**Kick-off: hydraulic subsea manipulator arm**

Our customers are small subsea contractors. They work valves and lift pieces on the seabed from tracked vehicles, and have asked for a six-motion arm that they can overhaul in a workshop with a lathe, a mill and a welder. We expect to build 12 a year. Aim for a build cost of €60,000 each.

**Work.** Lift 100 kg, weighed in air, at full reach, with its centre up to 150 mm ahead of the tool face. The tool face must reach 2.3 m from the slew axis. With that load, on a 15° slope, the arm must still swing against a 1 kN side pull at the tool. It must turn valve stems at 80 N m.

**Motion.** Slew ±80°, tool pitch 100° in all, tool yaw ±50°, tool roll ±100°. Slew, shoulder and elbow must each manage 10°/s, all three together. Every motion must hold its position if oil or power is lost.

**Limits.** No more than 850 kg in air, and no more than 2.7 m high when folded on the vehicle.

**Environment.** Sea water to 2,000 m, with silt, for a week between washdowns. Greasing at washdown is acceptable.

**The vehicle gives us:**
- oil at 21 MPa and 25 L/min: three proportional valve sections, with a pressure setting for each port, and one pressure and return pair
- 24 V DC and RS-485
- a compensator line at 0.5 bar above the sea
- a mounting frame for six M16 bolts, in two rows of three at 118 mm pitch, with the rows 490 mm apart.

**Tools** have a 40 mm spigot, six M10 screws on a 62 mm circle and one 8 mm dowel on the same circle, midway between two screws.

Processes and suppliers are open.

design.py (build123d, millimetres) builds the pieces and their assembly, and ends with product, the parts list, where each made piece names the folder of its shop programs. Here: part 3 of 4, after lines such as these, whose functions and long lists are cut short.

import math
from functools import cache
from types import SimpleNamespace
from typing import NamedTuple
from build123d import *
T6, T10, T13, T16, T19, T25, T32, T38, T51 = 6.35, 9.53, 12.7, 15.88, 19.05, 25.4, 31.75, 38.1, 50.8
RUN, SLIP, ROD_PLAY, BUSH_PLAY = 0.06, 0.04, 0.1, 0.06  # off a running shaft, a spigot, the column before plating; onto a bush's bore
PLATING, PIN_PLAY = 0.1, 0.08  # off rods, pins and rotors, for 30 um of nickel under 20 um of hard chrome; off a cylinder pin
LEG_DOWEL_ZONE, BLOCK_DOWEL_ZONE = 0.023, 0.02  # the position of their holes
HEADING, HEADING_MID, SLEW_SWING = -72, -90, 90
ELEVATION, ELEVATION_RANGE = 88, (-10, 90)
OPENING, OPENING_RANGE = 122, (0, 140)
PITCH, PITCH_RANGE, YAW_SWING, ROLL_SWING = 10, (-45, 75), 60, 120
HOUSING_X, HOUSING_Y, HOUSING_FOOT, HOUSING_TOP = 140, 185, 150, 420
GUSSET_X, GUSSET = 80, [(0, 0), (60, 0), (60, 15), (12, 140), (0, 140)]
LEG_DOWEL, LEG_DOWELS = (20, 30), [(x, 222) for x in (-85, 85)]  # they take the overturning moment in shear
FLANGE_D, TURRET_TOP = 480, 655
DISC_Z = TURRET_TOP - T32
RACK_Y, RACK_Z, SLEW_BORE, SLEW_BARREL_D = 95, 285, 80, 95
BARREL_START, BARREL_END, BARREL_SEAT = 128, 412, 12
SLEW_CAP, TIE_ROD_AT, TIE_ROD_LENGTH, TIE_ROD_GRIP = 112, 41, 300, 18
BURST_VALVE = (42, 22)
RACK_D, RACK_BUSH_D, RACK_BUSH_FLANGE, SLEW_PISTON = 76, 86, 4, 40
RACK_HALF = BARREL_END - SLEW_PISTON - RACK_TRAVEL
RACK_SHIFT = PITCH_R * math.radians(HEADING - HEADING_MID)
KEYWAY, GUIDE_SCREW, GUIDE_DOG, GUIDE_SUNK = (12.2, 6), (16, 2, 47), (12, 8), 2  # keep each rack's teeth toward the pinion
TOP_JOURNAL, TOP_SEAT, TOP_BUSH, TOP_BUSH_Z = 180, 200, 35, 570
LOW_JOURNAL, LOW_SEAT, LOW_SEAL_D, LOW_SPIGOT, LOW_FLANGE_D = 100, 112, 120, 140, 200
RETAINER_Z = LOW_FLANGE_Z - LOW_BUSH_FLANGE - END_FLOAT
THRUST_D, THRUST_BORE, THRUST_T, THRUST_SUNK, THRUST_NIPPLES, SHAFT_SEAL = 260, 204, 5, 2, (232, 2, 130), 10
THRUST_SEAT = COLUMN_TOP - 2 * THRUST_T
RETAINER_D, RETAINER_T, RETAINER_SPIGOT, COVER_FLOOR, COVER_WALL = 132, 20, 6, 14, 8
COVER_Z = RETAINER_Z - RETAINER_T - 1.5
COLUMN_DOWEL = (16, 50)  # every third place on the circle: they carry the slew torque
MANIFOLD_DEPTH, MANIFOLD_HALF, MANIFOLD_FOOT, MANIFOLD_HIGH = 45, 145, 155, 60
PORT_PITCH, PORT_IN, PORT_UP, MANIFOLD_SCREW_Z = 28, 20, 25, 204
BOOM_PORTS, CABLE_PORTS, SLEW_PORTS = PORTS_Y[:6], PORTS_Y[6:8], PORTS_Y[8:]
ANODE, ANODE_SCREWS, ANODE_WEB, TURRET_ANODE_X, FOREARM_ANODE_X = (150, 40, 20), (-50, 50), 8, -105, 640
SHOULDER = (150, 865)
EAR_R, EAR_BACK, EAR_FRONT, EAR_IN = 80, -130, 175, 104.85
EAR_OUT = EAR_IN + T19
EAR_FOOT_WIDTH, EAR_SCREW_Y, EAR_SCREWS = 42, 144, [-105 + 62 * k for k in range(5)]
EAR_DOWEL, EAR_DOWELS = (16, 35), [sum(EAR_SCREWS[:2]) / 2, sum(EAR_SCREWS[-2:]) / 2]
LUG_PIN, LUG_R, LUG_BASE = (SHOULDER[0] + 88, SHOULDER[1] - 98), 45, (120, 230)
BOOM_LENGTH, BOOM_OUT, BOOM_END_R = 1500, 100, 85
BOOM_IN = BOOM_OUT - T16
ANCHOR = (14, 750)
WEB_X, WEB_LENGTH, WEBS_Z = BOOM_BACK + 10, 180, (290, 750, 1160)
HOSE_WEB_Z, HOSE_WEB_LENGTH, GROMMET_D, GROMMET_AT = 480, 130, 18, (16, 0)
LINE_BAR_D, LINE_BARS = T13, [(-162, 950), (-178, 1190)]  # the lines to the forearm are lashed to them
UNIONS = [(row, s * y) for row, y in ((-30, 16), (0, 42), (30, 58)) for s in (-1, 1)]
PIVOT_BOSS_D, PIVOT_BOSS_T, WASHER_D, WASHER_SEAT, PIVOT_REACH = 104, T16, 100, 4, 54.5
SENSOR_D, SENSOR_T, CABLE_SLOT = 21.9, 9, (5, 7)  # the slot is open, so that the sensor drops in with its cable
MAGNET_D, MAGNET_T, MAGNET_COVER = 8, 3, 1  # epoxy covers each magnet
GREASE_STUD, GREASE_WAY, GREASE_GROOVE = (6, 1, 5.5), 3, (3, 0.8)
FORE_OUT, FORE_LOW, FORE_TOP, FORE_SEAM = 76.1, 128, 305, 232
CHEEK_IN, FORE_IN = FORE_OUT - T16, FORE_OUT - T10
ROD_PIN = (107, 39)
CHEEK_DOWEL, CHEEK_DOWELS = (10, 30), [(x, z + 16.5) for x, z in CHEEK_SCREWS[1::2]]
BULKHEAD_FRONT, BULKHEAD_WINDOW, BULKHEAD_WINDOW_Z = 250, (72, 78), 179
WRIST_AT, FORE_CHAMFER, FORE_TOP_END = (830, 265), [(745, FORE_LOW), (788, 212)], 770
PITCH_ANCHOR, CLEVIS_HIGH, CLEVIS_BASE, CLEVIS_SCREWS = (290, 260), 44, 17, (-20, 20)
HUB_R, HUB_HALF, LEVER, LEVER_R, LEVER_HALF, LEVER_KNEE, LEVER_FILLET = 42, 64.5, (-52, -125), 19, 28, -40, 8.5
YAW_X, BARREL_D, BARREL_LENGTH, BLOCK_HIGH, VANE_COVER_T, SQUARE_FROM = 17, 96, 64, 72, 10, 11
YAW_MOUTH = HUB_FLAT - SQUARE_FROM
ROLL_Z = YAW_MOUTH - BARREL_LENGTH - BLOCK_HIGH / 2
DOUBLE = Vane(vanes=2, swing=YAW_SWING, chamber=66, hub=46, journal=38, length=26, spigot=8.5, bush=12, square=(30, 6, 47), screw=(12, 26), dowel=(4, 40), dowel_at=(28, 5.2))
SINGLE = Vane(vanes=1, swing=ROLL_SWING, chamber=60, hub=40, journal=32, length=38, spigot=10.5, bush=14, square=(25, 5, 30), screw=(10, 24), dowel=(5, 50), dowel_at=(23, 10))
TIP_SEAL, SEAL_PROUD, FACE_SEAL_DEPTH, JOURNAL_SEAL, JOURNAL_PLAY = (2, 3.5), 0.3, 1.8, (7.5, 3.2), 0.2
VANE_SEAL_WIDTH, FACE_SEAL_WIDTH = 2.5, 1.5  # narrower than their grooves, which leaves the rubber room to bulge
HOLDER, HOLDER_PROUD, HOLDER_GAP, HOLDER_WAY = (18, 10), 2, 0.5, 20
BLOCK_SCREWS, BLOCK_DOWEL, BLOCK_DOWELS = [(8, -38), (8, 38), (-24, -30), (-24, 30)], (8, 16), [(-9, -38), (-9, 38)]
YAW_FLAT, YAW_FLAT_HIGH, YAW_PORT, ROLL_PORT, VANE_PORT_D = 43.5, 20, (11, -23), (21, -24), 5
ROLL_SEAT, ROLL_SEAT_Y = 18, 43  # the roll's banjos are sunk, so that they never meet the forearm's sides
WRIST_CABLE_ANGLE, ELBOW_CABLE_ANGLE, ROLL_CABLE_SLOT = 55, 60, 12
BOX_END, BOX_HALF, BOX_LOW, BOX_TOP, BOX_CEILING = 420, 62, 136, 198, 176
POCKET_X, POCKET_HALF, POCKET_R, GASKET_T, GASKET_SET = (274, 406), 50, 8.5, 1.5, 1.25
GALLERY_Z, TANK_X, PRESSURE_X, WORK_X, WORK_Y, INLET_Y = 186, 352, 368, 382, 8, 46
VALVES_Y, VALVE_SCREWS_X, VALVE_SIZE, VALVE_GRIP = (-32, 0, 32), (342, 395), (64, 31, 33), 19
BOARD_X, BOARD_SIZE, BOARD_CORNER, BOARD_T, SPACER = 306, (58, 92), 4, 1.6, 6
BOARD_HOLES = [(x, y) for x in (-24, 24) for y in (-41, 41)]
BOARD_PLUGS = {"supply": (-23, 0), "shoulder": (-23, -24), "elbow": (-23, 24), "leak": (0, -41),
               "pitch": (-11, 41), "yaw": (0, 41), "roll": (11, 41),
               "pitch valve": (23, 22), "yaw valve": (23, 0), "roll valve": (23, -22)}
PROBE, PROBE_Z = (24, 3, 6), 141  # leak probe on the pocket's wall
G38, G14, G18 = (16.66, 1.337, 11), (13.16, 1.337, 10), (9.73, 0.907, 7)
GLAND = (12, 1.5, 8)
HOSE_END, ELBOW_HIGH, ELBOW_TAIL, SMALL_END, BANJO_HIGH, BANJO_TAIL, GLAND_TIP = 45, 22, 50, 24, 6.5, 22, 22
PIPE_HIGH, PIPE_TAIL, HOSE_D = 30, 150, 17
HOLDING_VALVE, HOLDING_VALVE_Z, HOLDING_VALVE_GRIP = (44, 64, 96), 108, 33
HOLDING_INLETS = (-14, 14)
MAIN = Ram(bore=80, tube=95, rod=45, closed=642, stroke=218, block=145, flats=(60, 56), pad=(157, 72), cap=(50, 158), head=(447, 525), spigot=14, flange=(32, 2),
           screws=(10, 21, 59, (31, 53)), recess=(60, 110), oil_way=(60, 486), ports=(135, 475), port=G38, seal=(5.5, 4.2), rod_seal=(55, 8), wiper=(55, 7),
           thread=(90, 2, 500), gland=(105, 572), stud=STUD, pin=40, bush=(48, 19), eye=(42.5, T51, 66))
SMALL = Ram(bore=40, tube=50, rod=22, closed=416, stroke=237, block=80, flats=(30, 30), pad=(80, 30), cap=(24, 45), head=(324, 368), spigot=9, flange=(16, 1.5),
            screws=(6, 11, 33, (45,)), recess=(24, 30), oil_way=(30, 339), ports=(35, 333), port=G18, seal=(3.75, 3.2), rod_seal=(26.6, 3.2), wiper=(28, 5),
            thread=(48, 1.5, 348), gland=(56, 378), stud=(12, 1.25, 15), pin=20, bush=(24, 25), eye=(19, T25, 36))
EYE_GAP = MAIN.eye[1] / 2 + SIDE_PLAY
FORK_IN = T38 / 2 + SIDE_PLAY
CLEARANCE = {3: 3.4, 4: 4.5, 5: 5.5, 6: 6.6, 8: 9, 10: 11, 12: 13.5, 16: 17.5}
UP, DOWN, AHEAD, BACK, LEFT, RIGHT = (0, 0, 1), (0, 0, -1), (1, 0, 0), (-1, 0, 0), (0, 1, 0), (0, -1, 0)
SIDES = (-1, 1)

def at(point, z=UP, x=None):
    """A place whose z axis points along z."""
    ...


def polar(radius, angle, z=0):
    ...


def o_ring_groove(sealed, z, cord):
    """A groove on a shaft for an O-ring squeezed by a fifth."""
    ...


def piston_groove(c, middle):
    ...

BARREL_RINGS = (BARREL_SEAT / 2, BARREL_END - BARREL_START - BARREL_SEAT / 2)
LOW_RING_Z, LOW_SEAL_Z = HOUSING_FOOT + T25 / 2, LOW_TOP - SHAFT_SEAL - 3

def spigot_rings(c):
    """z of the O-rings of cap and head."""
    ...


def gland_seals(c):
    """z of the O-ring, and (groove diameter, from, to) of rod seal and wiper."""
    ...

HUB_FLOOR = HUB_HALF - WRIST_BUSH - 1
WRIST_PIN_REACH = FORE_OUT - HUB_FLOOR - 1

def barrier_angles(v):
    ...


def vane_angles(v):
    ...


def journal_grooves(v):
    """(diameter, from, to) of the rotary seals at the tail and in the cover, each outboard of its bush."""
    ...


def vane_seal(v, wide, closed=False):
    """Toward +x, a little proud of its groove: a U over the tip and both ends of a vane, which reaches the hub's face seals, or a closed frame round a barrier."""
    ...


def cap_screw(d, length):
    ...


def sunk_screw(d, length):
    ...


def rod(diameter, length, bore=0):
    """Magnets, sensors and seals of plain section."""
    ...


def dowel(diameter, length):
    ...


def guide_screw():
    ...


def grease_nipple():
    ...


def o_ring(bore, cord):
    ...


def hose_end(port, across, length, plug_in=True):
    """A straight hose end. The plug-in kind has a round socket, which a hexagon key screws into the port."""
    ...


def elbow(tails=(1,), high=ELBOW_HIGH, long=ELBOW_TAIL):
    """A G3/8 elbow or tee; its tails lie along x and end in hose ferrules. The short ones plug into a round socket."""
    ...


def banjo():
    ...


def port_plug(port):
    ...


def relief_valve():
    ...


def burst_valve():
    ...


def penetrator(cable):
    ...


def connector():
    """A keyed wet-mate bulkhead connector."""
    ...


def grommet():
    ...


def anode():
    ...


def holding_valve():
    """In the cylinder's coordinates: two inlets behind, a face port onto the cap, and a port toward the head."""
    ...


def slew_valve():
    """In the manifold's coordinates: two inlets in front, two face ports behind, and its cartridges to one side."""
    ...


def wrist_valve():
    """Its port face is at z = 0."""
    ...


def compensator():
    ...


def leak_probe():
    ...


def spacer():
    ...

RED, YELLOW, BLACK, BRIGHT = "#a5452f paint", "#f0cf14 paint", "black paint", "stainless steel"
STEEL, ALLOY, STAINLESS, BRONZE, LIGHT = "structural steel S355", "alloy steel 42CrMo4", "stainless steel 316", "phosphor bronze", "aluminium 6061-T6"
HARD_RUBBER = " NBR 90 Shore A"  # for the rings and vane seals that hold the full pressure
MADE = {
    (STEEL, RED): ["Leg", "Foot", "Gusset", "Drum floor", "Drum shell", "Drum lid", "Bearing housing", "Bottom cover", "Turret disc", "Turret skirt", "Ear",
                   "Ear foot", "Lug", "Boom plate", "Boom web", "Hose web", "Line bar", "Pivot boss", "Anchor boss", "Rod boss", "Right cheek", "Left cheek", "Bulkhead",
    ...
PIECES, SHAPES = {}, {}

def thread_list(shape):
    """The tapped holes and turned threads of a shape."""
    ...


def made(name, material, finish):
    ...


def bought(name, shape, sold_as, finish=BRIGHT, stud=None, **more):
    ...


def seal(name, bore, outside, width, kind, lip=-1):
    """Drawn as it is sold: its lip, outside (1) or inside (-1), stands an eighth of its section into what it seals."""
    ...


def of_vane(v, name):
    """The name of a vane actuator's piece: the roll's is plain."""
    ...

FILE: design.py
def gather_pieces():
    for (material, finish), names in MADE.items():
        for name in names:
            made(name, material, finish)
    # Screws are A4-80; they and all other threads are fitted with thread locker
    for name, (d, length) in {"Leg screw": (12, 25), "Bearing screw": (12, 20), "Retainer screw": (10, 25), "Cover screw": (8, 20), "Manifold screw": (10, 60),
                              "Anode screw": (10, 20), "Column screw": (16, 55), "Skirt screw": (8, 45), "Ear screw": (16, 30), "Pivot screw": (10, 25),
                              "Sensor screw": (5, 14), "Holding screw": (8, 45), "Cheek screw": (10, 20), "Bulkhead screw": (10, 65), "Valve screw": (4, 25),
                              "Board screw": (3, 6), "Wrist screw": (8, 16), "Block screw": (8, 70), "Hub screw": (12, 35), "Yaw vane screw": (6, 16),
                              "Flange screw": (10, 50), "Pitch flange screw": (6, 25), "Slew valve screw": (6, 45), "Short anode screw": (10, 16)}.items():
        bought(name, cap_screw(d, length), f"ISO4762 M{d}x{length}", "dark grey stainless steel", material=STAINLESS)
    for name, (d, length) in {"Cap screw": (6, 16), "Lid screw": (5, 16), "Vane screw": (8, 20), "Tool screw": (10, 30)}.items():
        bought(name, sunk_screw(d, length), f"ISO10642 M{d}x{length}", "dark grey stainless steel", material=STAINLESS)
    for name, (sealed, cord) in {"Barrel ring": (SLEW_BARREL_D, 2.5), "Bearing ring": (LOW_SPIGOT, 2.5), "Gland ring": (MAIN.bore, 2.5), "Pitch gland ring": (SMALL.bore, 2.5),
                                 "Cover ring": (SINGLE.chamber, 1.5), "Yaw cover ring": (DOUBLE.chamber, 1.5)}.items():
        bore = math.floor(2 * o_ring_groove(sealed, 0, cord)[0]) / 2
        grade = "" if name in ("Barrel ring", "Bearing ring") else HARD_RUBBER
        bought(name, o_ring(bore, cord), f"ORING {bore:g}x{cord:g}{grade}", "black rubber", material="rubber NBR")
    seal("Top seal", TOP_JOURNAL - ROD_PLAY, TOP_SEAT, SHAFT_SEAL, "rotary shaft seal")
    seal("Foot seal", LOW_JOURNAL - ROD_PLAY, LOW_SEAL_D, SHAFT_SEAL, "all-rubber rotary shaft seal")
    for prefix, c in (("Cylinder", MAIN), ("Pitch", SMALL)):
        _, rod_seal, wiper = gland_seals(c)
        seal(prefix + " piston seal", piston_groove(c, 0)[0], c.bore, c.seal[1], "piston seal", 1)
        seal(prefix + " rod seal", c.rod - PLATING, rod_seal[0], rod_seal[2] - rod_seal[1], "rod seal" if c is MAIN else "X-ring rod seal for the groove")
        seal(prefix + " wiper", c.rod - PLATING, wiper[0], wiper[2] - wiper[1], "wiper seal")
    for v in (SINGLE, DOUBLE):
        size, rubber = f"{(v.chamber - v.hub) / 2:g} x {v.length} x {VANE_SEAL_WIDTH}{HARD_RUBBER}", {"finish": "black rubber", "material": "rubber NBR"}
        bought(of_vane(v, "Vane seal"), vane_seal(v, VANE_SEAL_WIDTH), "wrap-round vane seal " + size, **rubber)
        bought(of_vane(v, "Barrier seal"), vane_seal(v, VANE_SEAL_WIDTH, closed=True), "frame seal " + size, **rubber)
        bore = v.hub - 2 * FACE_SEAL_WIDTH
        bought(of_vane(v, "Face seal"), rod(v.hub, FACE_SEAL_DEPTH + SEAL_PROUD, bore), f"PTFE-faced hub face seal {bore:g} x {v.hub}", **rubber)
        seal(of_vane(v, "Journal seal"), v.journal - PLATING, v.journal + JOURNAL_SEAL[0], JOURNAL_SEAL[1], "PTFE rotary seal on its O-ring, 300 bar,")
    bought("Tie rod", cap_screw(12, TIE_ROD_LENGTH), f"ISO4762 M12x{TIE_ROD_LENGTH}", YELLOW, material=STAINLESS)
    bought("Guide screw", guide_screw(), "dog-point set screw M16 x 55 to ISO 4028", stud=GUIDE_SCREW, material=STAINLESS)
    bought("Grease nipple", grease_nipple(), "grease nipple M6 to DIN 71412", stud=GREASE_STUD, material=STAINLESS)
    for name, (d, length) in {"Leg dowel": LEG_DOWEL, "Column dowel": COLUMN_DOWEL, "Ear dowel": EAR_DOWEL, "Cheek dowel": CHEEK_DOWEL, "Block dowel": BLOCK_DOWEL,
                              "Barrier dowel": SINGLE.dowel, "Yaw barrier dowel": DOUBLE.dowel}.items():
        bought(name, dowel(d, length), f"ISO2338 {d}x{length}")
    bought("Magnet", rod(MAGNET_D, MAGNET_T), f"samarium-cobalt magnet {MAGNET_D} x {MAGNET_T}, magnetised across", grams=1.3)
    bought("Angle sensor", rod(SENSOR_D, SENSOR_T), "Hall angle sensor 5 V 0.05 W, potted, 600 bar", "black plastic", material="PBT-GF30", grams=8)
    bought("Slew sensor", rod(SENSOR_D, SENSOR_T), "Hall angle sensor 24 V 0.5 W with RS-485, potted, 600 bar", "black plastic", material="PBT-GF30", grams=8)
    # Every fitting, plug, gland and valve comes with its face seals; each hose end is its socket and its plug-in tail as one
    bought("Hose end", hose_end(G38, 22, HOSE_END), "plug-in hose end G3/8, 250 bar", stud=G38, material=STAINLESS)
    bought("Port nipple", hose_end(G38, 22, 26, plug_in=False), "male connector G3/8, 250 bar", stud=G38, material=STAINLESS)
    bought("Slew nipple", hose_end(G14, 19, 24, plug_in=False), "male connector G1/4, 250 bar", stud=G14, material=STAINLESS)  # smaller, so that no boom line fits it
    bought("Small hose end", hose_end(G18, 13, SMALL_END), "plug-in hose end G1/8, 250 bar", stud=G18, material=STAINLESS)
    bought("Elbow fitting", elbow(), "plug-in elbow G3/8, 250 bar", stud=G38, material=STAINLESS)
    bought("Slew pipe", elbow((1,), PIPE_HIGH, PIPE_TAIL), "elbow G3/8 with pipe tail and hose end, 250 bar", stud=G38, material=STAINLESS)
    bought("Tee fitting", elbow(SIDES), "plug-in tee G3/8, 250 bar", stud=G38, material=STAINLESS)
    bought("Banjo", banjo(), "banjo hose end G1/8, 250 bar", stud=G18, material=STAINLESS)
    bought("Bleed plug", port_plug(G38), "port plug G3/8", stud=G38, material=STAINLESS)
    bought("Small plug", port_plug(G18), "port plug G1/8", stud=G18, material=STAINLESS)
    bought("Penetrator", penetrator(8), "subsea cable gland M12 for 8 mm cable", stud=GLAND, material=STAINLESS)
    bought("Sensor gland", penetrator(4), "subsea cable gland M12 for 4 mm cable", stud=GLAND, material=STAINLESS)
    bought("Connector", connector(), "keyed wet-mate bulkhead connector M12, 4 pins, 24 V 5 A", "black rubber", GLAND, material=STAINLESS)
    bought("Grommet", grommet(), f"cable grommet {GROMMET_D}", "black rubber", material="rubber CR")
    bought("Anode", anode(), "bolt-on zinc anode 150 x 40 x 20", "zinc", material="zinc")
    bought("Holding valve", holding_valve(), "flanged dual counterbalance valve G3/8, 250 bar", YELLOW, material=STAINLESS, grams=1900, threads=thread_list(holding_valve()))
    bought("Slew valve", slew_valve(), "flanged dual counterbalance valve G1/4 with cross-port reliefs at 100 bar", YELLOW, material=STAINLESS, grams=1100, threads=thread_list(slew_valve()))
    bought("Burst valve", burst_valve(), "hose-burst valve G3/8 in its sleeve, shuts at 6 L/min", "blackened steel", G38, material=STAINLESS, threads=thread_list(burst_valve()))
    # Each wrist valve is a miniature servo valve (ISO 10372-01) and the plate with its lock valves and port reliefs as one
    for name, reliefs in (("Wrist valve", "240"), ("Pitch valve", "55 and 80")):
        bought(name, wrist_valve(), f"miniature servo valve with lock valves and port reliefs at {reliefs} bar, 24 V 0.6 W, 4 L/min", "blackened steel", material=STAINLESS, grams=330)
    bought("Compensator", compensator(), "spring bellows oil compensator G3/8, 50 mL, 0.5 bar", "black plastic", G38, material="acetal (POM)", grams=130)
    bought("Relief valve", relief_valve(), "relief valve G1/8, 1 bar", stud=G18, material=STAINLESS)
    bought("Leak probe", leak_probe(), "two-electrode water leak probe 5 V", "black plastic", material="PBT-GF30", grams=1)
    bought("Board spacer", spacer(), "hexagon spacer M3 x 6, male and female", "brass", (3, 0.5, 5), material="brass C360",
           threads=[{"male": False, "d": 3, "pitch": 0.5, "from": (0, 0, SPACER), "to": (0, 0, 0.8)}])


def tolerances():
    """What is held closer than usual: dowel holes that are reamed apart."""
    doweled = [(("Leg", "Housing side"), LEG_DOWEL, LEG_DOWEL_ZONE), (("Yaw barrel", "Roll block"), BLOCK_DOWEL, BLOCK_DOWEL_ZONE)]
    return {name: {"features": [{"at": spot(h.seat, (0, 0, -d / 2)), "d": d, "position": zone} for h in SHAPES[name].features.holes if (h.d, h.kind) == (d, "fit")]}
            for pair, (d, _), zone in doweled for name in pair}


# ---------------------------------------------------------------- frames of the links

WORLD = Location()
TURRET = Rot(0, 0, HEADING)
BOOM = TURRET * Pos(SHOULDER[0], 0, SHOULDER[1]) * Rot(0, 90 - ELEVATION, 0)
FOREARM = BOOM * Pos(0, 0, BOOM_LENGTH) * Rot(0, 90 - OPENING, 0)
WRIST = FOREARM * Pos(WRIST_AT[0], 0, WRIST_AT[1]) * Rot(0, -PITCH, 0)
YAW = WRIST * Pos(YAW_X, 0, YAW_MOUTH)
ROLL = WRIST * at((YAW_X + BARREL_D / 2, 0, ROLL_Z), AHEAD, UP)
MANIFOLD = Pos(-HOUSING_X, 0, MANIFOLD_FOOT) * Rot(0, 0, 180)
BOARD = FOREARM * at((BOARD_X, 0, BOX_CEILING - SPACER), DOWN)


def spot(frame, point=(0, 0, 0)):
    return [round(v, 4) for v in (frame * Pos(*point)).position]


def way(frame, direction=UP):
    return [round(v, 6) for v in ((frame * Pos(*direction)).position - frame.position).normalized()]


def side(frame, s, y, centre=(0, 0), x=AHEAD):
    """On side s of a link, y from its middle, facing outward."""
    return frame * at((centre[0], s * y, centre[1]), (0, s, 0), x)


def inward(frame, s, y, centre=(0, 0), x=AHEAD):
    return frame * at((centre[0], s * y, centre[1]), (0, -s, 0), x)


def upright(frame, s, near, thickness):
    """A side plate, drawn in the link's x and z, whose inner face is near from the middle."""
    return frame * at((0, near + thickness if s > 0 else -near, 0), RIGHT)


def ram_frame(link, anchor, eye_link, eye, front):
    """The frame of a cylinder, and its length from pin to pin."""
    origin = Vector(spot(link, (anchor[0], 0, anchor[1])))
    along = Vector(spot(eye_link, (eye[0], 0, eye[1]))) - origin
    z, hint = along.normalized(), Vector(way(link, front))
    return Location(Plane(origin=origin, z_dir=z, x_dir=hint - z * hint.dot(z))), along.length


RAMS = {"shoulder": (MAIN, *ram_frame(BOOM, ANCHOR, TURRET, LUG_PIN, AHEAD)),
        "elbow": (MAIN, *ram_frame(BOOM, ANCHOR, FOREARM, ROD_PIN, AHEAD)),
        "pitch": (SMALL, *ram_frame(FOREARM, PITCH_ANCHOR, WRIST, LEVER, UP))}

# ---------------------------------------------------------------- every copy, in the order of assembly

PLACES, BODIES, JOINS, GROUPS, ENDS = {}, {}, [], [], {}


def latest(name):
    return name if name[-1].isdigit() else f"{name}-{len(PLACES[name])}"


def put(body, name, places, travel=80, source=UP, **joins):
    """Adds copies, each coming from source in its own frame; weld="Leg" joins them to the latest leg. Gives the steps."""
    steps = {}
    for place in places if isinstance(places, list) else [places]:
        PLACES.setdefault(name, []).append(place)
        BODIES.setdefault(body, []).append(latest(name))
        JOINS.extend([latest(name), latest(other), kind] for kind, others in joins.items() for other in others.split(", "))
        steps.setdefault(tuple(way(place, source)), []).append(latest(name))
    return [{"put": names, "from": direction, "travel": travel} for direction, names in steps.items()]


def by_way_of(steps, frame, *moves):
    """The same steps round a corner: moves in the frame, from the place outward."""
    return [{"put": step["put"], "path": [[v * Vector(move).length for v in way(frame, move)] for move in moves]} for step in steps]


def aside(title, direction, travel, *steps):
    """Builds a group on the bench, and gives the step that fits it."""
    GROUPS.append({"group": title, "steps": sum(steps, [])})
    return [{"put": ["@" + title], "from": direction, "travel": travel}]


def seats(name, d, place=None, **like):
    """The seats of a piece's holes of that diameter, on its latest copy."""
    holes = [h for h in SHAPES[name].features.holes if h.d == d and all(getattr(h, key) == value for key, value in like.items())]
    return [(place or PLACES[name][-1]) * h.seat for h in holes]


def screws(body, name, size, through, travel=80):
    return put(body, name, seats(through, CLEARANCE[size]), travel)


def dowels(body, name, host, size):
    """Pressed half-way into the blind holes of the latest host."""
    return put(body, name, [p * Pos(0, 0, -size[1] / 2) for p in seats(host, size[0], kind="fit", through=False)], press=host)


def nipples(body, host):
    return put(body, "Grease nipple", seats(host, GREASE_STUD[0], kind="tap"), 20)


def magnet(body, place, host):
    """Potted in the pocket whose mouth is at that place and faces down."""
    return put(body, "Magnet", place * Pos(0, 0, MAGNET_COVER), source=DOWN, glue=host)


def fitting(body, name, key, place, travel=40):
    """A hose end or gland; its far end is kept for the lines."""
    tip = {"Hose end": (0, 0, HOSE_END), "Small hose end": (0, 0, SMALL_END), "Penetrator": (0, 0, GLAND_TIP), "Sensor gland": (0, 0, GLAND_TIP),
           "Elbow fitting": (ELBOW_TAIL, 0, ELBOW_HIGH), "Tee fitting": (ELBOW_TAIL, 0, ELBOW_HIGH), "Banjo": (BANJO_TAIL, 0, BANJO_HIGH),
           "Slew pipe": (PIPE_TAIL, 0, PIPE_HIGH)}[name]
    ENDS[key] = (body, place * at(tip, AHEAD if tip[0] else UP))
    if name == "Tee fitting":
        ENDS[key + " back"] = (body, place * at((-ELBOW_TAIL, 0, ELBOW_HIGH), BACK))
    return put(body, name, place, travel)


def pedestal():
    b, top = "base", HOUSING_TOP
    ends, sides = [Rot(0, 0, a) * at((HOUSING_X - T32, 0, 0), AHEAD) for a in (0, 180)], [Rot(0, 0, a) * at((0, T25 - HOUSING_Y, 0), RIGHT) for a in (0, 180)]
    steps, pressing = put(b, "Housing floor", at((0, 0, HOUSING_FOOT + T25), DOWN), source=DOWN), []
    for place in sides:
        steps += put(b, "Housing side", place, weld="Housing floor")
        pressing += dowels(b, "Leg dowel", "Housing side", LEG_DOWEL) + put(b, "Guide screw", [p * Pos(0, 0, -GUIDE_SUNK) for p in seats("Housing side", GUIDE_SCREW[0])])
    steps += (put(b, "Housing end", ends, weld="Housing floor, Housing side-1, Housing side-2")
             + put(b, "Housing roof", Pos(0, 0, top - T19), weld="Housing side-1, Housing side-2, Housing end-1, Housing end-2")
             + put(b, "Drum floor", Pos(0, 0, top), weld="Housing roof") + put(b, "Drum shell", Pos(0, 0, top + T13) * Rot(0, 0, 90), weld="Drum floor")
             + put(b, "Drum lid", WORLD, weld="Drum shell") + put(b, "Small plug", seats("Drum shell", G18[0])) + pressing
             + put(b, "Bleed plug", seats("Housing end", G38[0], ends[0])) + put(b, "Port nipple", seats("Housing end", G38[0], ends[1])))
    for title, turn_ in (("front leg", WORLD), ("rear leg", Rot(0, 0, 180))):
        gussets = [turn_ * at((s * GUSSET_X + T19 / 2, -HOUSING_Y - T25, T19), BACK, RIGHT) for s in SIDES]
        steps += aside(title, way(turn_, RIGHT), 150, put(b, "Foot", turn_ * Pos(0, -HOUSING_Y, 0)), put(b, "Leg", turn_ * at((0, -HOUSING_Y, 0), RIGHT), weld="Foot"),
                       put(b, "Gusset", gussets, source=AHEAD, weld="Foot, Leg")) + screws(b, "Leg screw", 12, "Leg")
    steps += (put(b, "Column bush", Pos(0, 0, TOP_BUSH_Z), press="Drum lid") + put(b, "Top seal", Pos(0, 0, TOP_BUSH_Z + TOP_BUSH), press="Drum lid")
              + put(b, "Thrust ring", Pos(0, 0, THRUST_SEAT), glue="Drum lid")
              + aside("lower bearing", DOWN, 200, put(b, "Bearing housing", WORLD), put(b, "Foot bush", WORLD, source=DOWN, press="Bearing housing"),
                      put(b, "Foot seal", Pos(0, 0, LOW_SEAL_Z), press="Bearing housing"), put(b, "Bearing ring", Pos(0, 0, LOW_RING_Z)), nipples(b, "Bearing housing"))
              + screws(b, "Bearing screw", 12, "Bearing housing", 150))
    return steps


def slew_drive():
    b, steps = "base", []
    for body, turn_ in (("front rack", WORLD), ("rear rack", Rot(0, 0, 180))):
        rack = turn_ * at((RACK_SHIFT, -RACK_Y, RACK_Z), AHEAD, LEFT)
        lines = {s: turn_ * at((0, -RACK_Y, RACK_Z), (s, 0, 0)) for s in SIDES}
        steps += put(b, "Rack bush", [line * Pos(0, 0, BARREL_START) for line in lines.values()])
        steps += put(body, "Rack", rack, 700)
        for s, line in lines.items():
            end = round(way(line)[0])
            JOINS.append([f"Rack bush-{len(PLACES['Rack bush']) - (s < 0)}", f"Housing end-{1 if end > 0 else 2}", "press"])
            piston, barrel, title = line * Pos(0, 0, RACK_HALF + s * RACK_SHIFT), line * Pos(0, 0, BARREL_START), f"{body} {'left' if end < 0 else 'right'}"
            outer = BARREL_END - BARREL_SEAT + T38
            port = at(spot(line, (0, 0, outer)), way(line), (0, 0.8, -0.6) if turn_ is WORLD else (0, 0.7, -0.7))
            steps += (aside(title + " piston", way(line), 200, put(body, "Slew piston", piston), put(body, "Cylinder piston seal", piston * Pos(0, 0, (SLEW_PISTON - MAIN.seal[1]) / 2)))
                      + aside(title + " barrel", way(line), 350, put(b, "Slew barrel", barrel), put(b, "Barrel ring", barrel * Pos(0, 0, BARREL_RINGS[0]), source=DOWN),
                              put(b, "Barrel ring", barrel * Pos(0, 0, BARREL_RINGS[1])))
                      + put(b, "Slew cap", line * at((0, 0, outer), DOWN), 120, DOWN) + screws(b, "Tie rod", 12, "Slew cap", 360)
                      + put(b, "Burst valve", port, 40) + fitting(b, "Slew pipe", title, port * Pos(0, 0, BURST_VALVE[1])))
    retainer = TURRET * Pos(0, 0, RETAINER_Z)
    steps += (put("turret", "Column", TURRET, 600) + dowels("turret", "Column dowel", "Column", COLUMN_DOWEL)
              + aside("retainer", DOWN, 150, put("turret", "Retainer", retainer), magnet("turret", retainer * Pos(0, 0, -RETAINER_T), "Retainer"), put("turret", "End shim", retainer))
              + screws("turret", "Retainer screw", 10, "Retainer", 150)
              + aside("bottom cover", DOWN, 150, put(b, "Bottom cover", WORLD), put(b, "Slew sensor", Pos(0, 0, COVER_Z - SENSOR_T), glue="Bottom cover"))
              + screws(b, "Cover screw", 8, "Bottom cover", 150))
    return steps


def base_fittings():
    b, under = "base", lambda y, x=AHEAD: at((-HOUSING_X - PORT_IN, y, MANIFOLD_FOOT), DOWN, x)
    face = lambda y: at((-HOUSING_X - MANIFOLD_DEPTH, y, MANIFOLD_FOOT + PORT_UP), BACK)
    steps = put(b, "Base manifold", MANIFOLD, 350, AHEAD) + screws(b, "Manifold screw", 10, "Base manifold", 350)
    steps += put(b, "Port nipple", [face(y) for y in BOOM_PORTS], 320) + put(b, "Connector", [face(y) for y in CABLE_PORTS], 320)
    steps += (put(b, "Slew valve", MANIFOLD, 320, AHEAD) + screws(b, "Slew valve screw", 6, "Slew valve", 280)
              + put(b, "Slew nipple", seats("Slew valve", G14[0]), 280))
    for k, y in enumerate(BOOM_PORTS):
        steps += fitting(b, "Hose end", f"base {k}", under(y), 170)
    for name, key, y in zip(("Penetrator", "Sensor gland"), ("base cable", "slew sensor"), CABLE_PORTS):
        steps += fitting(b, name, key, under(y), 170)
    for key, y in zip(("slew A", "slew B"), SLEW_PORTS):
        steps += fitting(b, "Tee fitting", key, under(y), 170)
    return steps + anode_on(b, at((HOUSING_X, 0, MANIFOLD_SCREW_Z), AHEAD), 350)


def anode_on(body, place, travel, screw="Anode screw"):
    return put(body, "Anode", place, travel) + screws(body, screw, 10, "Anode", travel)

def turret():
    t = "turret"
    steps = aside("turret disc", UP, 150, put(t, "Turret disc", TURRET * Pos(0, 0, DISC_Z)),
                  put(t, "Lug", [upright(TURRET, s, EYE_GAP, T25) for s in SIDES], source=LEFT, weld="Turret disc"),
                  put(t, "Thrust plate", TURRET * Pos(0, 0, THRUST_SEAT + THRUST_T), source=DOWN, glue="Turret disc"), nipples(t, "Turret disc"),
                  put(t, "Turret skirt", TURRET * Pos(0, 0, DISC_Z - T38) * Rot(0, 0, 180), source=DOWN), screws(t, "Skirt screw", 8, "Turret disc", 200))
    steps += screws(t, "Column screw", 16, "Turret disc", 220) + dowels(t, "Ear dowel", "Turret disc", EAR_DOWEL)
    steps += anode_on(t, TURRET * at((TURRET_ANODE_X, 0, TURRET_TOP), UP, LEFT), 80)
    for s, title in zip(SIDES, ("right ear", "left ear")):
        foot = TURRET * Pos(0, EAR_OUT, TURRET_TOP) if s > 0 else TURRET * Pos(EAR_SCREWS[0] + EAR_SCREWS[-1], -EAR_OUT, TURRET_TOP) * Rot(0, 0, 180)
        steps += aside(title, UP, 200, put(t, "Ear", upright(TURRET, s, EAR_IN, T19)), put(t, "Ear foot", foot, source=LEFT, weld="Ear")) + screws(t, "Ear screw", 16, "Ear foot", 320)
    return steps


def ram(joint):
    """The steps that build a cylinder on the bench."""
    c, frame, length = RAMS[joint]
    name, barrel, moving = "Cylinder" if c is MAIN else "Pitch", joint + " barrel", joint + " rod"
    piston, eye = frame * Pos(0, 0, c.floor + length - c.closed), frame * at((0, 0, length), LEFT, UP)
    ring, rod_seal, wiper = gland_seals(c)
    lug_name, thickness, faces = {"shoulder": ("Anchor fork", T19, (FORK_IN + T19, -FORK_IN)), "elbow": ("Anchor tongue", T38, (T38 / 2,)), "pitch": ("Pitch tongue", T25, (T25 / 2,))}[joint]
    bush, eye_name, o_ring_name, screw = (("Eye bush", "Rod eye", "Gland ring", "Flange screw") if c is MAIN else
                                          ("Pitch bush", "Pitch eye", "Pitch gland ring", "Pitch flange screw"))

    def bushes(body, host, place, width, source=UP):
        """One bush from each face, or one in all where there is no room for two; and the nipples that feed them."""
        if width < 2 * c.bush[1]:
            return put(body, bush, place * Pos(0, 0, (width - c.bush[1]) / 2), 120, source, press=host) + nipples(body, host)
        return put(body, bush, place * Pos(0, 0, width - c.bush[1]), press=host) + put(body, bush, place * at((0, 0, c.bush[1]), DOWN), press=host) + nipples(body, host)

    steps, pressing = put(barrel, name + " cap", frame), []
    for y in faces:
        lug = frame * at((0, y, 0), RIGHT)
        steps += put(barrel, lug_name, lug, source=RIGHT, weld=name + " cap")
        pressing += bushes(barrel, lug_name, lug, thickness, DOWN if y > 0 else UP)
    flanges, rings, over_rod = [frame * Pos(0, 0, c.cap[1]), frame * at((0, 0, c.head[0]), DOWN)], [frame * Pos(0, 0, z) for z in spigot_rings(c)], length - c.head[0] + 40

    def flange_screws_of(k):
        """They come in between the flanges, half from the front and half from behind."""
        places = seats(name + " flange", CLEARANCE[c.screws[0]], flanges[k])
        halves = {1: places[:len(places) // 2], -1: places[len(places) // 2:]}
        return [step for s, half in halves.items() for step in by_way_of(put(barrel, screw, half), flanges[k], (0, 0, 60), (100 * s, 0, 0))]

    steps += (pressing + put(barrel, o_ring_name, rings[0])
              + aside(joint + " tube", way(frame), 80, put(barrel, name + " barrel", frame), put(barrel, name + " flange", flanges, source=DOWN)) + flange_screws_of(0))
    steps += aside(moving, way(frame), c.head[1], put(moving, name + " rod", piston),
                   aside(joint + " piston", way(frame, DOWN), 80, put(moving, name + " piston", piston),
                         put(moving, name + " piston seal", piston * Pos(0, 0, (c.piston - c.seal[1]) / 2))))
    steps += aside(joint + " head", way(frame), over_rod, put(barrel, name + " head", frame), put(barrel, o_ring_name, rings[1], source=DOWN)) + flange_screws_of(1)
    steps += aside(joint + " gland", way(frame), over_rod, put(barrel, name + " gland", frame), put(barrel, o_ring_name, frame * Pos(0, 0, ring), source=DOWN),
                   put(barrel, name + " rod seal", frame * Pos(0, 0, rod_seal[1])), put(barrel, name + " wiper", frame * Pos(0, 0, wiper[1]), press=name + " gland"))
    steps += aside(joint + " eye", way(frame), 80, put(moving, eye_name, eye), bushes(moving, eye_name, eye * Pos(0, 0, -c.eye[1] / 2), c.eye[1]))
    back = -c.flats[0]
    if c is SMALL:
        return (steps + fitting(barrel, "Banjo", "pitch cap", frame * at((back, 0, c.ports[0]), BACK, (0, 0.6, 0.8)))
                + fitting(barrel, "Banjo", "pitch head", frame * at((back, 0, c.ports[1]), BACK, DOWN)))
    steps += put(barrel, "Bleed plug", [frame * at((x, 0, z), AHEAD) for x, z in zip((c.flats[0], c.pad[1]), c.ports)])
    steps += aside(joint + " valve", way(frame, BACK), 80, put(barrel, "Holding valve", frame),
                   fitting(barrel, "Hose end", joint + " valve", frame * Pos(back - ELBOW_HIGH, 0, HOLDING_VALVE_Z + HOLDING_VALVE[2] / 2)))
    steps += screws(barrel, "Holding screw", 8, "Holding valve") + fitting(barrel, "Elbow fitting", joint + " head", frame * at((back, 0, c.ports[1]), BACK, DOWN))
    for y in HOLDING_INLETS:
        inlet = frame * at((back - HOLDING_VALVE[0], y, HOLDING_VALVE_Z), BACK, UP if joint == "shoulder" else DOWN)
        steps += fitting(barrel, "Elbow fitting", f"{joint} inlet {(y > 0) == (joint == 'elbow'):d}", inlet)
    return steps


def pivot_inside(body, frame, s, face, plate, washer, sensor, cable_way):
    """Bush, washer, nipple, cap and sensor of the inner link at one side of a pivot; its boss is the latest."""
    cap = inward(frame, s, face - PIVOT_BOSS_T, x=cable_way)
    steps = (put(body, "Pivot bush", side(frame, s, face - PIVOT_BOSS_T), press=f"Pivot boss, {plate}")
             + put(body, washer, side(frame, s, face + T16), press="Pivot bush") + nipples(body, "Pivot boss"))
    if sensor:
        ENDS[sensor] = (body, cap * at((-SENSOR_D / 2, 0, SENSOR_T / 2), BACK))
        steps += aside(sensor, way(cap), 40, put(body, "Sensor cap", cap), put(body, "Angle sensor", cap, source=DOWN, glue="Sensor cap"))
    else:
        steps += put(body, "Sensor cap", cap, 40)
    return steps + screws(body, "Sensor screw", 5, "Sensor cap", 30)


def stub_pins(body, frame, title, pin, screw, size, face, reach, sensor_side):
    steps = []
    for s in SIDES:
        place = side(frame, s, face)
        if s == sensor_side:
            steps += aside(title + " magnet pin", way(place), 120, put(body, pin, place), magnet(body, place * Pos(0, 0, -reach), pin))
        else:
            steps += put(body, pin, place, 120)
        steps += screws(body, screw, size, pin)
    return steps


def capped_pin(body, frame, pin, cap, centre, half):
    steps = put(body, pin, side(frame, 1, 0, centre), 2 * half + 120)
    for s in SIDES:
        steps += put(body, cap, side(frame, s, half, centre), 120) + screws(body, "Cap screw", 6, cap, 120)
    return steps


def boom():
    b, halves, fitting_out = "boom", [], []
    for s in SIDES:
        halves.append(put(b, "Boom plate", upright(BOOM, s, BOOM_IN, T16)) + put(b, "Pivot boss", inward(BOOM, s, BOOM_IN), weld="Boom plate")
                      + put(b, "Anchor boss", inward(BOOM, s, BOOM_IN, ANCHOR), weld="Boom plate"))
        fitting_out += pivot_inside(b, BOOM, s, BOOM_IN, "Boom plate", "Shoulder washer", s > 0 and "shoulder sensor", AHEAD)
    webs, hose_web = [BOOM * at((WEB_X, 0, z), AHEAD, UP) for z in WEBS_Z], BOOM * at((WEB_X, 0, HOSE_WEB_Z), AHEAD, UP)
    steps = (halves[0] + aside("left boom plate", way(BOOM, LEFT), 100, halves[1]) + put(b, "Boom web", webs, source=DOWN, weld="Boom plate-1, Boom plate-2")
             + put(b, "Hose web", hose_web, source=DOWN, weld="Boom plate-1, Boom plate-2")
             + put(b, "Line bar", [side(BOOM, 1, 0, p) for p in LINE_BARS], 400, AHEAD, weld="Boom plate-1, Boom plate-2") + fitting_out + put(b, "Grommet", hose_web * Pos(*GROMMET_AT, 0), source=DOWN))
    for web in webs:
        steps += by_way_of(put(b, "Anode", web * Pos(0, 0, T13)), web, (-70, 0, 5), (0, 0, 400)) + screws(b, "Anode screw", 10, "Anode", 400)
    for k, (row, y) in enumerate(UNIONS):
        steps += (fitting(b, "Hose end", f"web outside {k}", BOOM * at((WEB_X, y, HOSE_WEB_Z + row), BACK))
                  + fitting(b, "Hose end", f"web inside {k}", BOOM * at((WEB_X + T25, y, HOSE_WEB_Z + row), AHEAD), 400))
    return (aside("boom", way(BOOM), 400, steps)
            + stub_pins("turret", TURRET * Pos(SHOULDER[0], 0, SHOULDER[1]), "shoulder", "Pivot pin", "Pivot screw", 10, EAR_OUT, PIVOT_REACH, 1)
            + aside("shoulder cylinder", way(BOOM, AHEAD), 400, ram("shoulder")) + capped_pin("turret", TURRET, "Lug pin", "Lug cap", LUG_PIN, EYE_GAP + T25))


def vane_actuator(v, joint, frame, housing, cover, fixed, turning):
    """The steps that fill a vane housing."""
    named, level = lambda name: of_vane(v, name), lambda z: frame * Pos(0, 0, z)
    (_, tail_seal, _), (_, cover_seal, _) = journal_grooves(v)
    steps = (put(fixed, housing, frame) + put(fixed, "Angle sensor", level(v.sensor - SENSOR_T), source=DOWN, glue=housing)
             + put(fixed, named("Journal seal"), level(tail_seal)) + put(fixed, named("Tail bush"), level(v.floor - v.bush), press=housing)
             + put(fixed, named("Face seal"), level(v.floor - FACE_SEAL_DEPTH))
             + put(fixed, named("Barrier dowel"), [p * Pos(0, 0, (v.length - v.dowel[1]) / 2) for p in seats(housing, v.dowel[0], kind="fit")], press=housing))
    for k, angle in enumerate(barrier_angles(v)):
        place = frame * Rot(0, 0, angle)
        steps += aside(f"{joint} barrier {k + 1}", way(frame), 80, put(fixed, named("Vane barrier"), place), put(fixed, named("Barrier seal"), place, 40, LEFT))
    steps += aside(joint + " rotor", way(frame), 80, put(turning, named("Vane rotor"), frame),
                   put(turning, "Magnet holder", level(v.tail - HOLDER_PROUD), source=DOWN, glue=named("Vane rotor")), magnet(turning, level(v.tail - HOLDER_PROUD), "Magnet holder"),
                   put(turning, named("Vane seal"), [frame * Rot(0, 0, a) for a in vane_angles(v)], source=AHEAD))
    steps += aside(joint + " cover", way(frame), 70, put(fixed, cover, frame), put(fixed, named("Journal seal"), level(cover_seal), source=DOWN),
                   put(fixed, named("Tail bush"), level(-v.spigot), source=DOWN, press=cover), put(fixed, named("Face seal"), level(-v.spigot - SEAL_PROUD), source=DOWN),
                   put(fixed, named("Cover ring"), level(-v.spigot / 2), source=DOWN))
    return steps + screws(fixed, named("Vane screw"), 6 if v is DOUBLE else 8, cover)


def wrist():
    w, y = "wrist", "yaw"
    roll = vane_actuator(SINGLE, "roll", ROLL, "Roll block", "Roll cover", y, "tool") + put("tool", "Tool plate", ROLL) + screws("tool", "Tool screw", SINGLE.screw[0], "Tool plate")
    yaw = (vane_actuator(DOUBLE, "yaw", YAW, "Yaw barrel", "Yaw cover", y, w) + dowels(y, "Block dowel", "Yaw barrel", BLOCK_DOWEL)
           + aside("roll unit", way(YAW, DOWN), 80, roll) + screws(y, "Block screw", 8, "Roll block", 100))
    for s in SIDES:
        yaw += (fitting(y, "Banjo", f"yaw {s}", YAW * at((YAW_FLAT, s * YAW_PORT[0], YAW_PORT[1]), AHEAD, (0, s, 0)))
                + fitting(y, "Banjo", f"roll {s}", ROLL * at((ROLL_PORT[0], -s * ROLL_SEAT_Y, ROLL_PORT[1]), (0, -s, 0), AHEAD)))
    ENDS["yaw sensor"] = (y, YAW * at(polar(SENSOR_D / 2, WRIST_CABLE_ANGLE, DOUBLE.sensor - SENSOR_T / 2), polar(1, WRIST_CABLE_ANGLE)))
    ENDS["roll sensor"] = (y, ROLL * at((SENSOR_D / 2, 0, SINGLE.sensor - SENSOR_T / 2), AHEAD))
    ENDS["pitch sensor"] = (w, WRIST * at((-SENSOR_D / 2, HUB_FLOOR - SENSOR_T / 2, 0), BACK))
    return (put(w, "Wrist hub", WRIST) + put(w, "Angle sensor", side(WRIST, 1, HUB_FLOOR - SENSOR_T), glue="Wrist hub")
            + put(w, "Wrist bush", [side(WRIST, s, HUB_HALF) for s in SIDES], press="Wrist hub")
            + aside("yaw unit", way(YAW, DOWN), 170, yaw) + screws(w, "Hub screw", DOUBLE.screw[0], "Wrist hub", 100))


def valve_box():
    f, down = "forearm", lambda x, y, z: FOREARM * at((x, y, z), DOWN)
    steps = put(f, "Valve box", FOREARM)
    for name, y in zip(("Pitch valve", "Wrist valve", "Wrist valve"), VALVES_Y):
        steps += put(f, name, FOREARM * Pos(0, y, BOX_CEILING), source=DOWN) + screws(f, "Valve screw", 4, name)
    steps += (put(f, "Board spacer", seats("Valve box", 3)) + put(f, "Wrist board", BOARD) + put(f, "Board screw", [BOARD * Pos(x, y, BOARD_T) for x, y in BOARD_HOLES])
              + put(f, "Leak probe", FOREARM * Pos(BOARD_X, POCKET_HALF, PROBE_Z), source=DOWN, glue="Valve box")
              + put(f, "Box gasket", down(0, 0, BOX_LOW)) + put(f, "Box lid", down(0, 0, BOX_LOW - GASKET_SET)) + screws(f, "Lid screw", 5, "Box lid")
              + put(f, "Small plug", [p for s in SIDES for p in seats("Valve box", G18[0], out=(0, s, 0))]))
    bleed, relief = seats("Valve box", G18[0], out=AHEAD, through=True)
    steps += put(f, "Small plug", [bleed] + seats("Box lid", G18[0])) + put(f, "Relief valve", relief)
    for k, place in enumerate(seats("Valve box", G18[0], out=AHEAD, through=False)):
        steps += fitting(f, "Small hose end", f"box {k}", place)
    for key, place in zip(("elbow", "supply", "shoulder", "roll", "yaw", "pitch"), seats("Valve box", GLAND[0])):
        steps += fitting(f, "Penetrator" if key == "supply" else "Sensor gland", key + " gland", place)
    steps += put(f, "Compensator", seats("Valve box", G38[0]))
    for s, x in zip(SIDES, (TANK_X, PRESSURE_X)):
        steps += fitting(f, "Banjo", f"box inlet {s}", FOREARM * at((x, s * INLET_Y, BOX_TOP), UP, polar(1, 180 + s * 10)))
    return steps


def lever_pin(body, place):
    return put(body, "Lever pin", place, 130, DOWN) + put(body, "Lever nut", place * Pos(0, 0, LEVER_HALF + 0.2))


def forearm():
    f, sides = "forearm", "Forearm side-1, Forearm side-2"
    steps = put(f, "Bulkhead", FOREARM * at((BULKHEAD_FRONT, 0, 0), BACK, RIGHT))
    for s in SIDES:
        steps += put(f, "Forearm side", upright(FOREARM, s, FORE_IN, T10), source=(0, 0, -s), weld="Bulkhead")
    steps += put(f, "Forearm top", FOREARM * Pos(0, 0, FORE_TOP - T10), weld="Bulkhead, " + sides)
    steps += anode_on(f, FOREARM * at((FOREARM_ANODE_X, 0, FORE_TOP - T10), DOWN), 200, "Short anode screw")
    steps += aside("wrist with its cylinder", way(FOREARM, DOWN), 300, wrist(), aside("pitch cylinder", way(RAMS["pitch"][1], DOWN), 150, ram("pitch")),
                   lever_pin("wrist", side(WRIST, 1, 0, LEVER)), put(f, "Pitch clevis", FOREARM * at((BULKHEAD_FRONT, 0, PITCH_ANCHOR[1]), AHEAD, UP), source=DOWN),
                   lever_pin(f, side(FOREARM, 1, 0, PITCH_ANCHOR)))
    steps += stub_pins(f, FOREARM * Pos(WRIST_AT[0], 0, WRIST_AT[1]), "wrist", "Wrist pin", "Wrist screw", 8, FORE_OUT, WRIST_PIN_REACH, 1)
    steps += by_way_of(aside("valve box", way(FOREARM, AHEAD), 0, valve_box()), FOREARM, (29, 0, -8.5), (0, 0, -200))
    steps += screws(f, "Bulkhead screw", 10, "Bulkhead")
    cable_way = polar(-1, ELBOW_CABLE_ANGLE)
    for s, name in zip(SIDES, ("Right cheek", "Left cheek")):
        x = (cable_way[0], 0, cable_way[1])
        steps += aside(name.lower(), way(FOREARM, (0, s, 0)), 100, put(f, name, side(FOREARM, s, CHEEK_IN)), put(f, "Pivot boss", inward(FOREARM, s, CHEEK_IN, x=x), weld=name),
                       put(f, "Rod boss", inward(FOREARM, s, CHEEK_IN, ROD_PIN), weld=name), pivot_inside(f, FOREARM, s, CHEEK_IN, name, "Elbow washer", s < 0 and "elbow sensor", x))
        steps += screws(f, "Cheek screw", 10, name)
        steps += put(f, "Cheek dowel", [side(FOREARM, s, CHEEK_IN - CHEEK_DOWEL[1] / 2, p) for p in CHEEK_DOWELS], press=f"Bulkhead, {name}")
    steps += aside("elbow cylinder", way(RAMS["elbow"][1], DOWN), 300, ram("elbow")) + capped_pin(f, FOREARM, "Rod pin", "Pin cap", ROD_PIN, FORE_OUT)
    return (aside("forearm", way(BOOM, AHEAD), 450, steps)
            + stub_pins("boom", BOOM * Pos(0, 0, BOOM_LENGTH), "elbow", "Pivot pin", "Pivot screw", 10, BOOM_OUT, PIVOT_REACH, -1)
            + capped_pin("boom", BOOM, "Anchor pin", "Pin cap", ANCHOR, BOOM_OUT))


# ---------------------------------------------------------------- hoses and cables

LINKS = {"base": WORLD, "turret": TURRET, "boom": BOOM, "forearm": FOREARM, "wrist": WRIST, "yaw": WRIST}

# The middle of the bundle that loops from the boom's back to the base manifold
BUNDLE = [("boom", (-190, 300, 1292)), ("boom", (-326, 325, 1170)), ("turret", (-450, 270, 985)), ("turret", (-558, 170, 738)), ("base", (-598, -5, 432)),
          ("base", (-575, -95, 285)), ("base", (-520, -140, 175)), ("base", (-410, -150, 72)), ("base", (-290, -110, 40))]

# What is lashed to the boom's bars: diameter, y on each bar, and y over the elbow
LASHED = {"tank": (10, (-58, -58), -44), "pressure": (10, (58, 58), 44), "supply": (8, (0, 0), -12), "shoulder": (4, (72, 32), 24)}

# Each line that crosses the elbow or the wrist lies in one loose turn before it, which gives 190 of slack before its radius falls to three diameters
ELBOW_COIL, ELBOW_COIL_R, ELBOW_WRAP = (-108, 1310), 62, (68, 130)  # the lines pass behind the pivot at that radius and angle
WRIST_COIL, WRIST_COIL_R, WRIST_LANES = (610, 212), {"yaw": 68, "sensor": 60, "roll": 52, "pitch": 43}, (61, 44)

# The cores inside the valve box, by their pin's place in the socket
SUPPLY_CORES, SENSOR_CORES = {-3: "red", -1: "black", 1: "green", 3: "white"}, {-2: "red", 0: "white", 2: "black"}
COIL_CORES = {-2.5: "yellow", 0: "red", 2.5: "brown"}


def via(body, point, direction):
    return [body, spot(LINKS[body], point), way(LINKS[body], direction)]


def line(d, start, *between, finish="black rubber"):
    """A hose or cable from one end to another; an end is the name of a fitting, or a point."""
    def end(key, sense):
        return [ENDS[key][0], spot(ENDS[key][1]), way(ENDS[key][1], sense)] if isinstance(key, str) else key
    return {"d": d, "finish": finish, "through": [end(start, UP), *between[:-1], end(between[-1], DOWN)]}


def bundle_sections():
    """Body and frame of each point of the bundle: z along it, x carried on without twist."""
    points = [Vector(spot(BOOM, (WEB_X - HOSE_END, 0, HOSE_WEB_Z)))] + [Vector(p) for _, p in BUNDLE] + [Vector(-HOUSING_X - PORT_IN, -56, 60)]
    across, out = Vector(way(BOOM, LEFT)), []
    for (body, _), before, here, after in zip(BUNDLE, points, points[1:], points[2:]):
        along = ((here - before).normalized() + (after - here).normalized()).normalized()
        across = (across - along * across.dot(along)).normalized()
        out.append((body, Location(Plane(origin=here, z_dir=along, x_dir=across))))
    return out


def bundled(offset):
    """The way of one line of the bundle, that far from its middle."""
    return [[body, spot(frame, (offset[0], -offset[1], 0)), way(frame)] for body, frame in bundle_sections()]


def lashing(body, frame, radius, d):
    """One turn of cord about the frame's z."""
    return {"d": d, "finish": "white plastic", "through": [[body, spot(frame, polar(radius, a, d * (a / 360 - 0.5))), way(frame, polar(1, a + 90))] for a in range(0, 361, 60)]}


def ties():
    return ([lashing(body, frame, 1.5 * HOSE_D + 2.5, 4) for body, frame in bundle_sections()[:5:2]]
            + [tie for d, y, _ in LASHED.values() for tie in bar_ties(d, y)])


def clockwise(body, centre, radius, angle, y):
    """A point of a line that runs round a centre in the link's x and z, forward over the top."""
    x, z, _ = polar(radius, angle)
    return via(body, (centre[0] + x, y, centre[1] + z), (z, 0, -x))


def coil(body, centre, radius, quarters, y0, y1):
    """Rises at the back, and winds across from y0 to y1."""
    return [clockwise(body, centre, radius, 180 - 90 * k, y0 + (y1 - y0) * k / quarters) for k in range(quarters + 1)]


def over_elbow(name):
    """The points of a line that rises along the front of the boom's bars, and goes through its coil and round the elbow."""
    d, lanes, y = LASHED[name]
    return ([via("boom", (x + (LINE_BAR_D + d) / 2, across, z), UP) for (x, z), across in zip(LINE_BARS, lanes)] + coil("boom", ELBOW_COIL, ELBOW_COIL_R, 4, lanes[1], y)
            + [via("boom", (-100, y, 1450), (0.4, 0, 1)), clockwise("forearm", (0, 0), *ELBOW_WRAP, y), via("forearm", (40, y, 105), (0.85, 0, 0.5))])


def bar_ties(d, y):
    """A line's lashings, each diagonally round line and bar."""
    frames = [BOOM * at((x + d / 2, across, z), (0, 1, 1), AHEAD) for (x, z), across in zip(LINE_BARS, y)]
    return [lashing("boom", frame, (LINE_BAR_D + d) / 2 + 2.5, 2) for frame in frames]


def wrist_coil(name, s):
    return coil("forearm", WRIST_COIL, WRIST_COIL_R[name], 5, *(s * y for y in WRIST_LANES))


def round_barrel(s, radius, angle, z):
    """A point of a line that runs forward round side s of the yaw barrel."""
    return via("yaw", (YAW_X + polar(radius, s * angle)[0], polar(radius, s * angle)[1], z), polar(1, s * (angle - 90)))


def plug(name, along=(0, 0)):
    """A pin of one of the board's sockets."""
    return ["forearm", spot(BOARD, (BOARD_PLUGS[name][0] + along[0], BOARD_PLUGS[name][1] + along[1], BOARD_T)), way(BOARD, DOWN)]
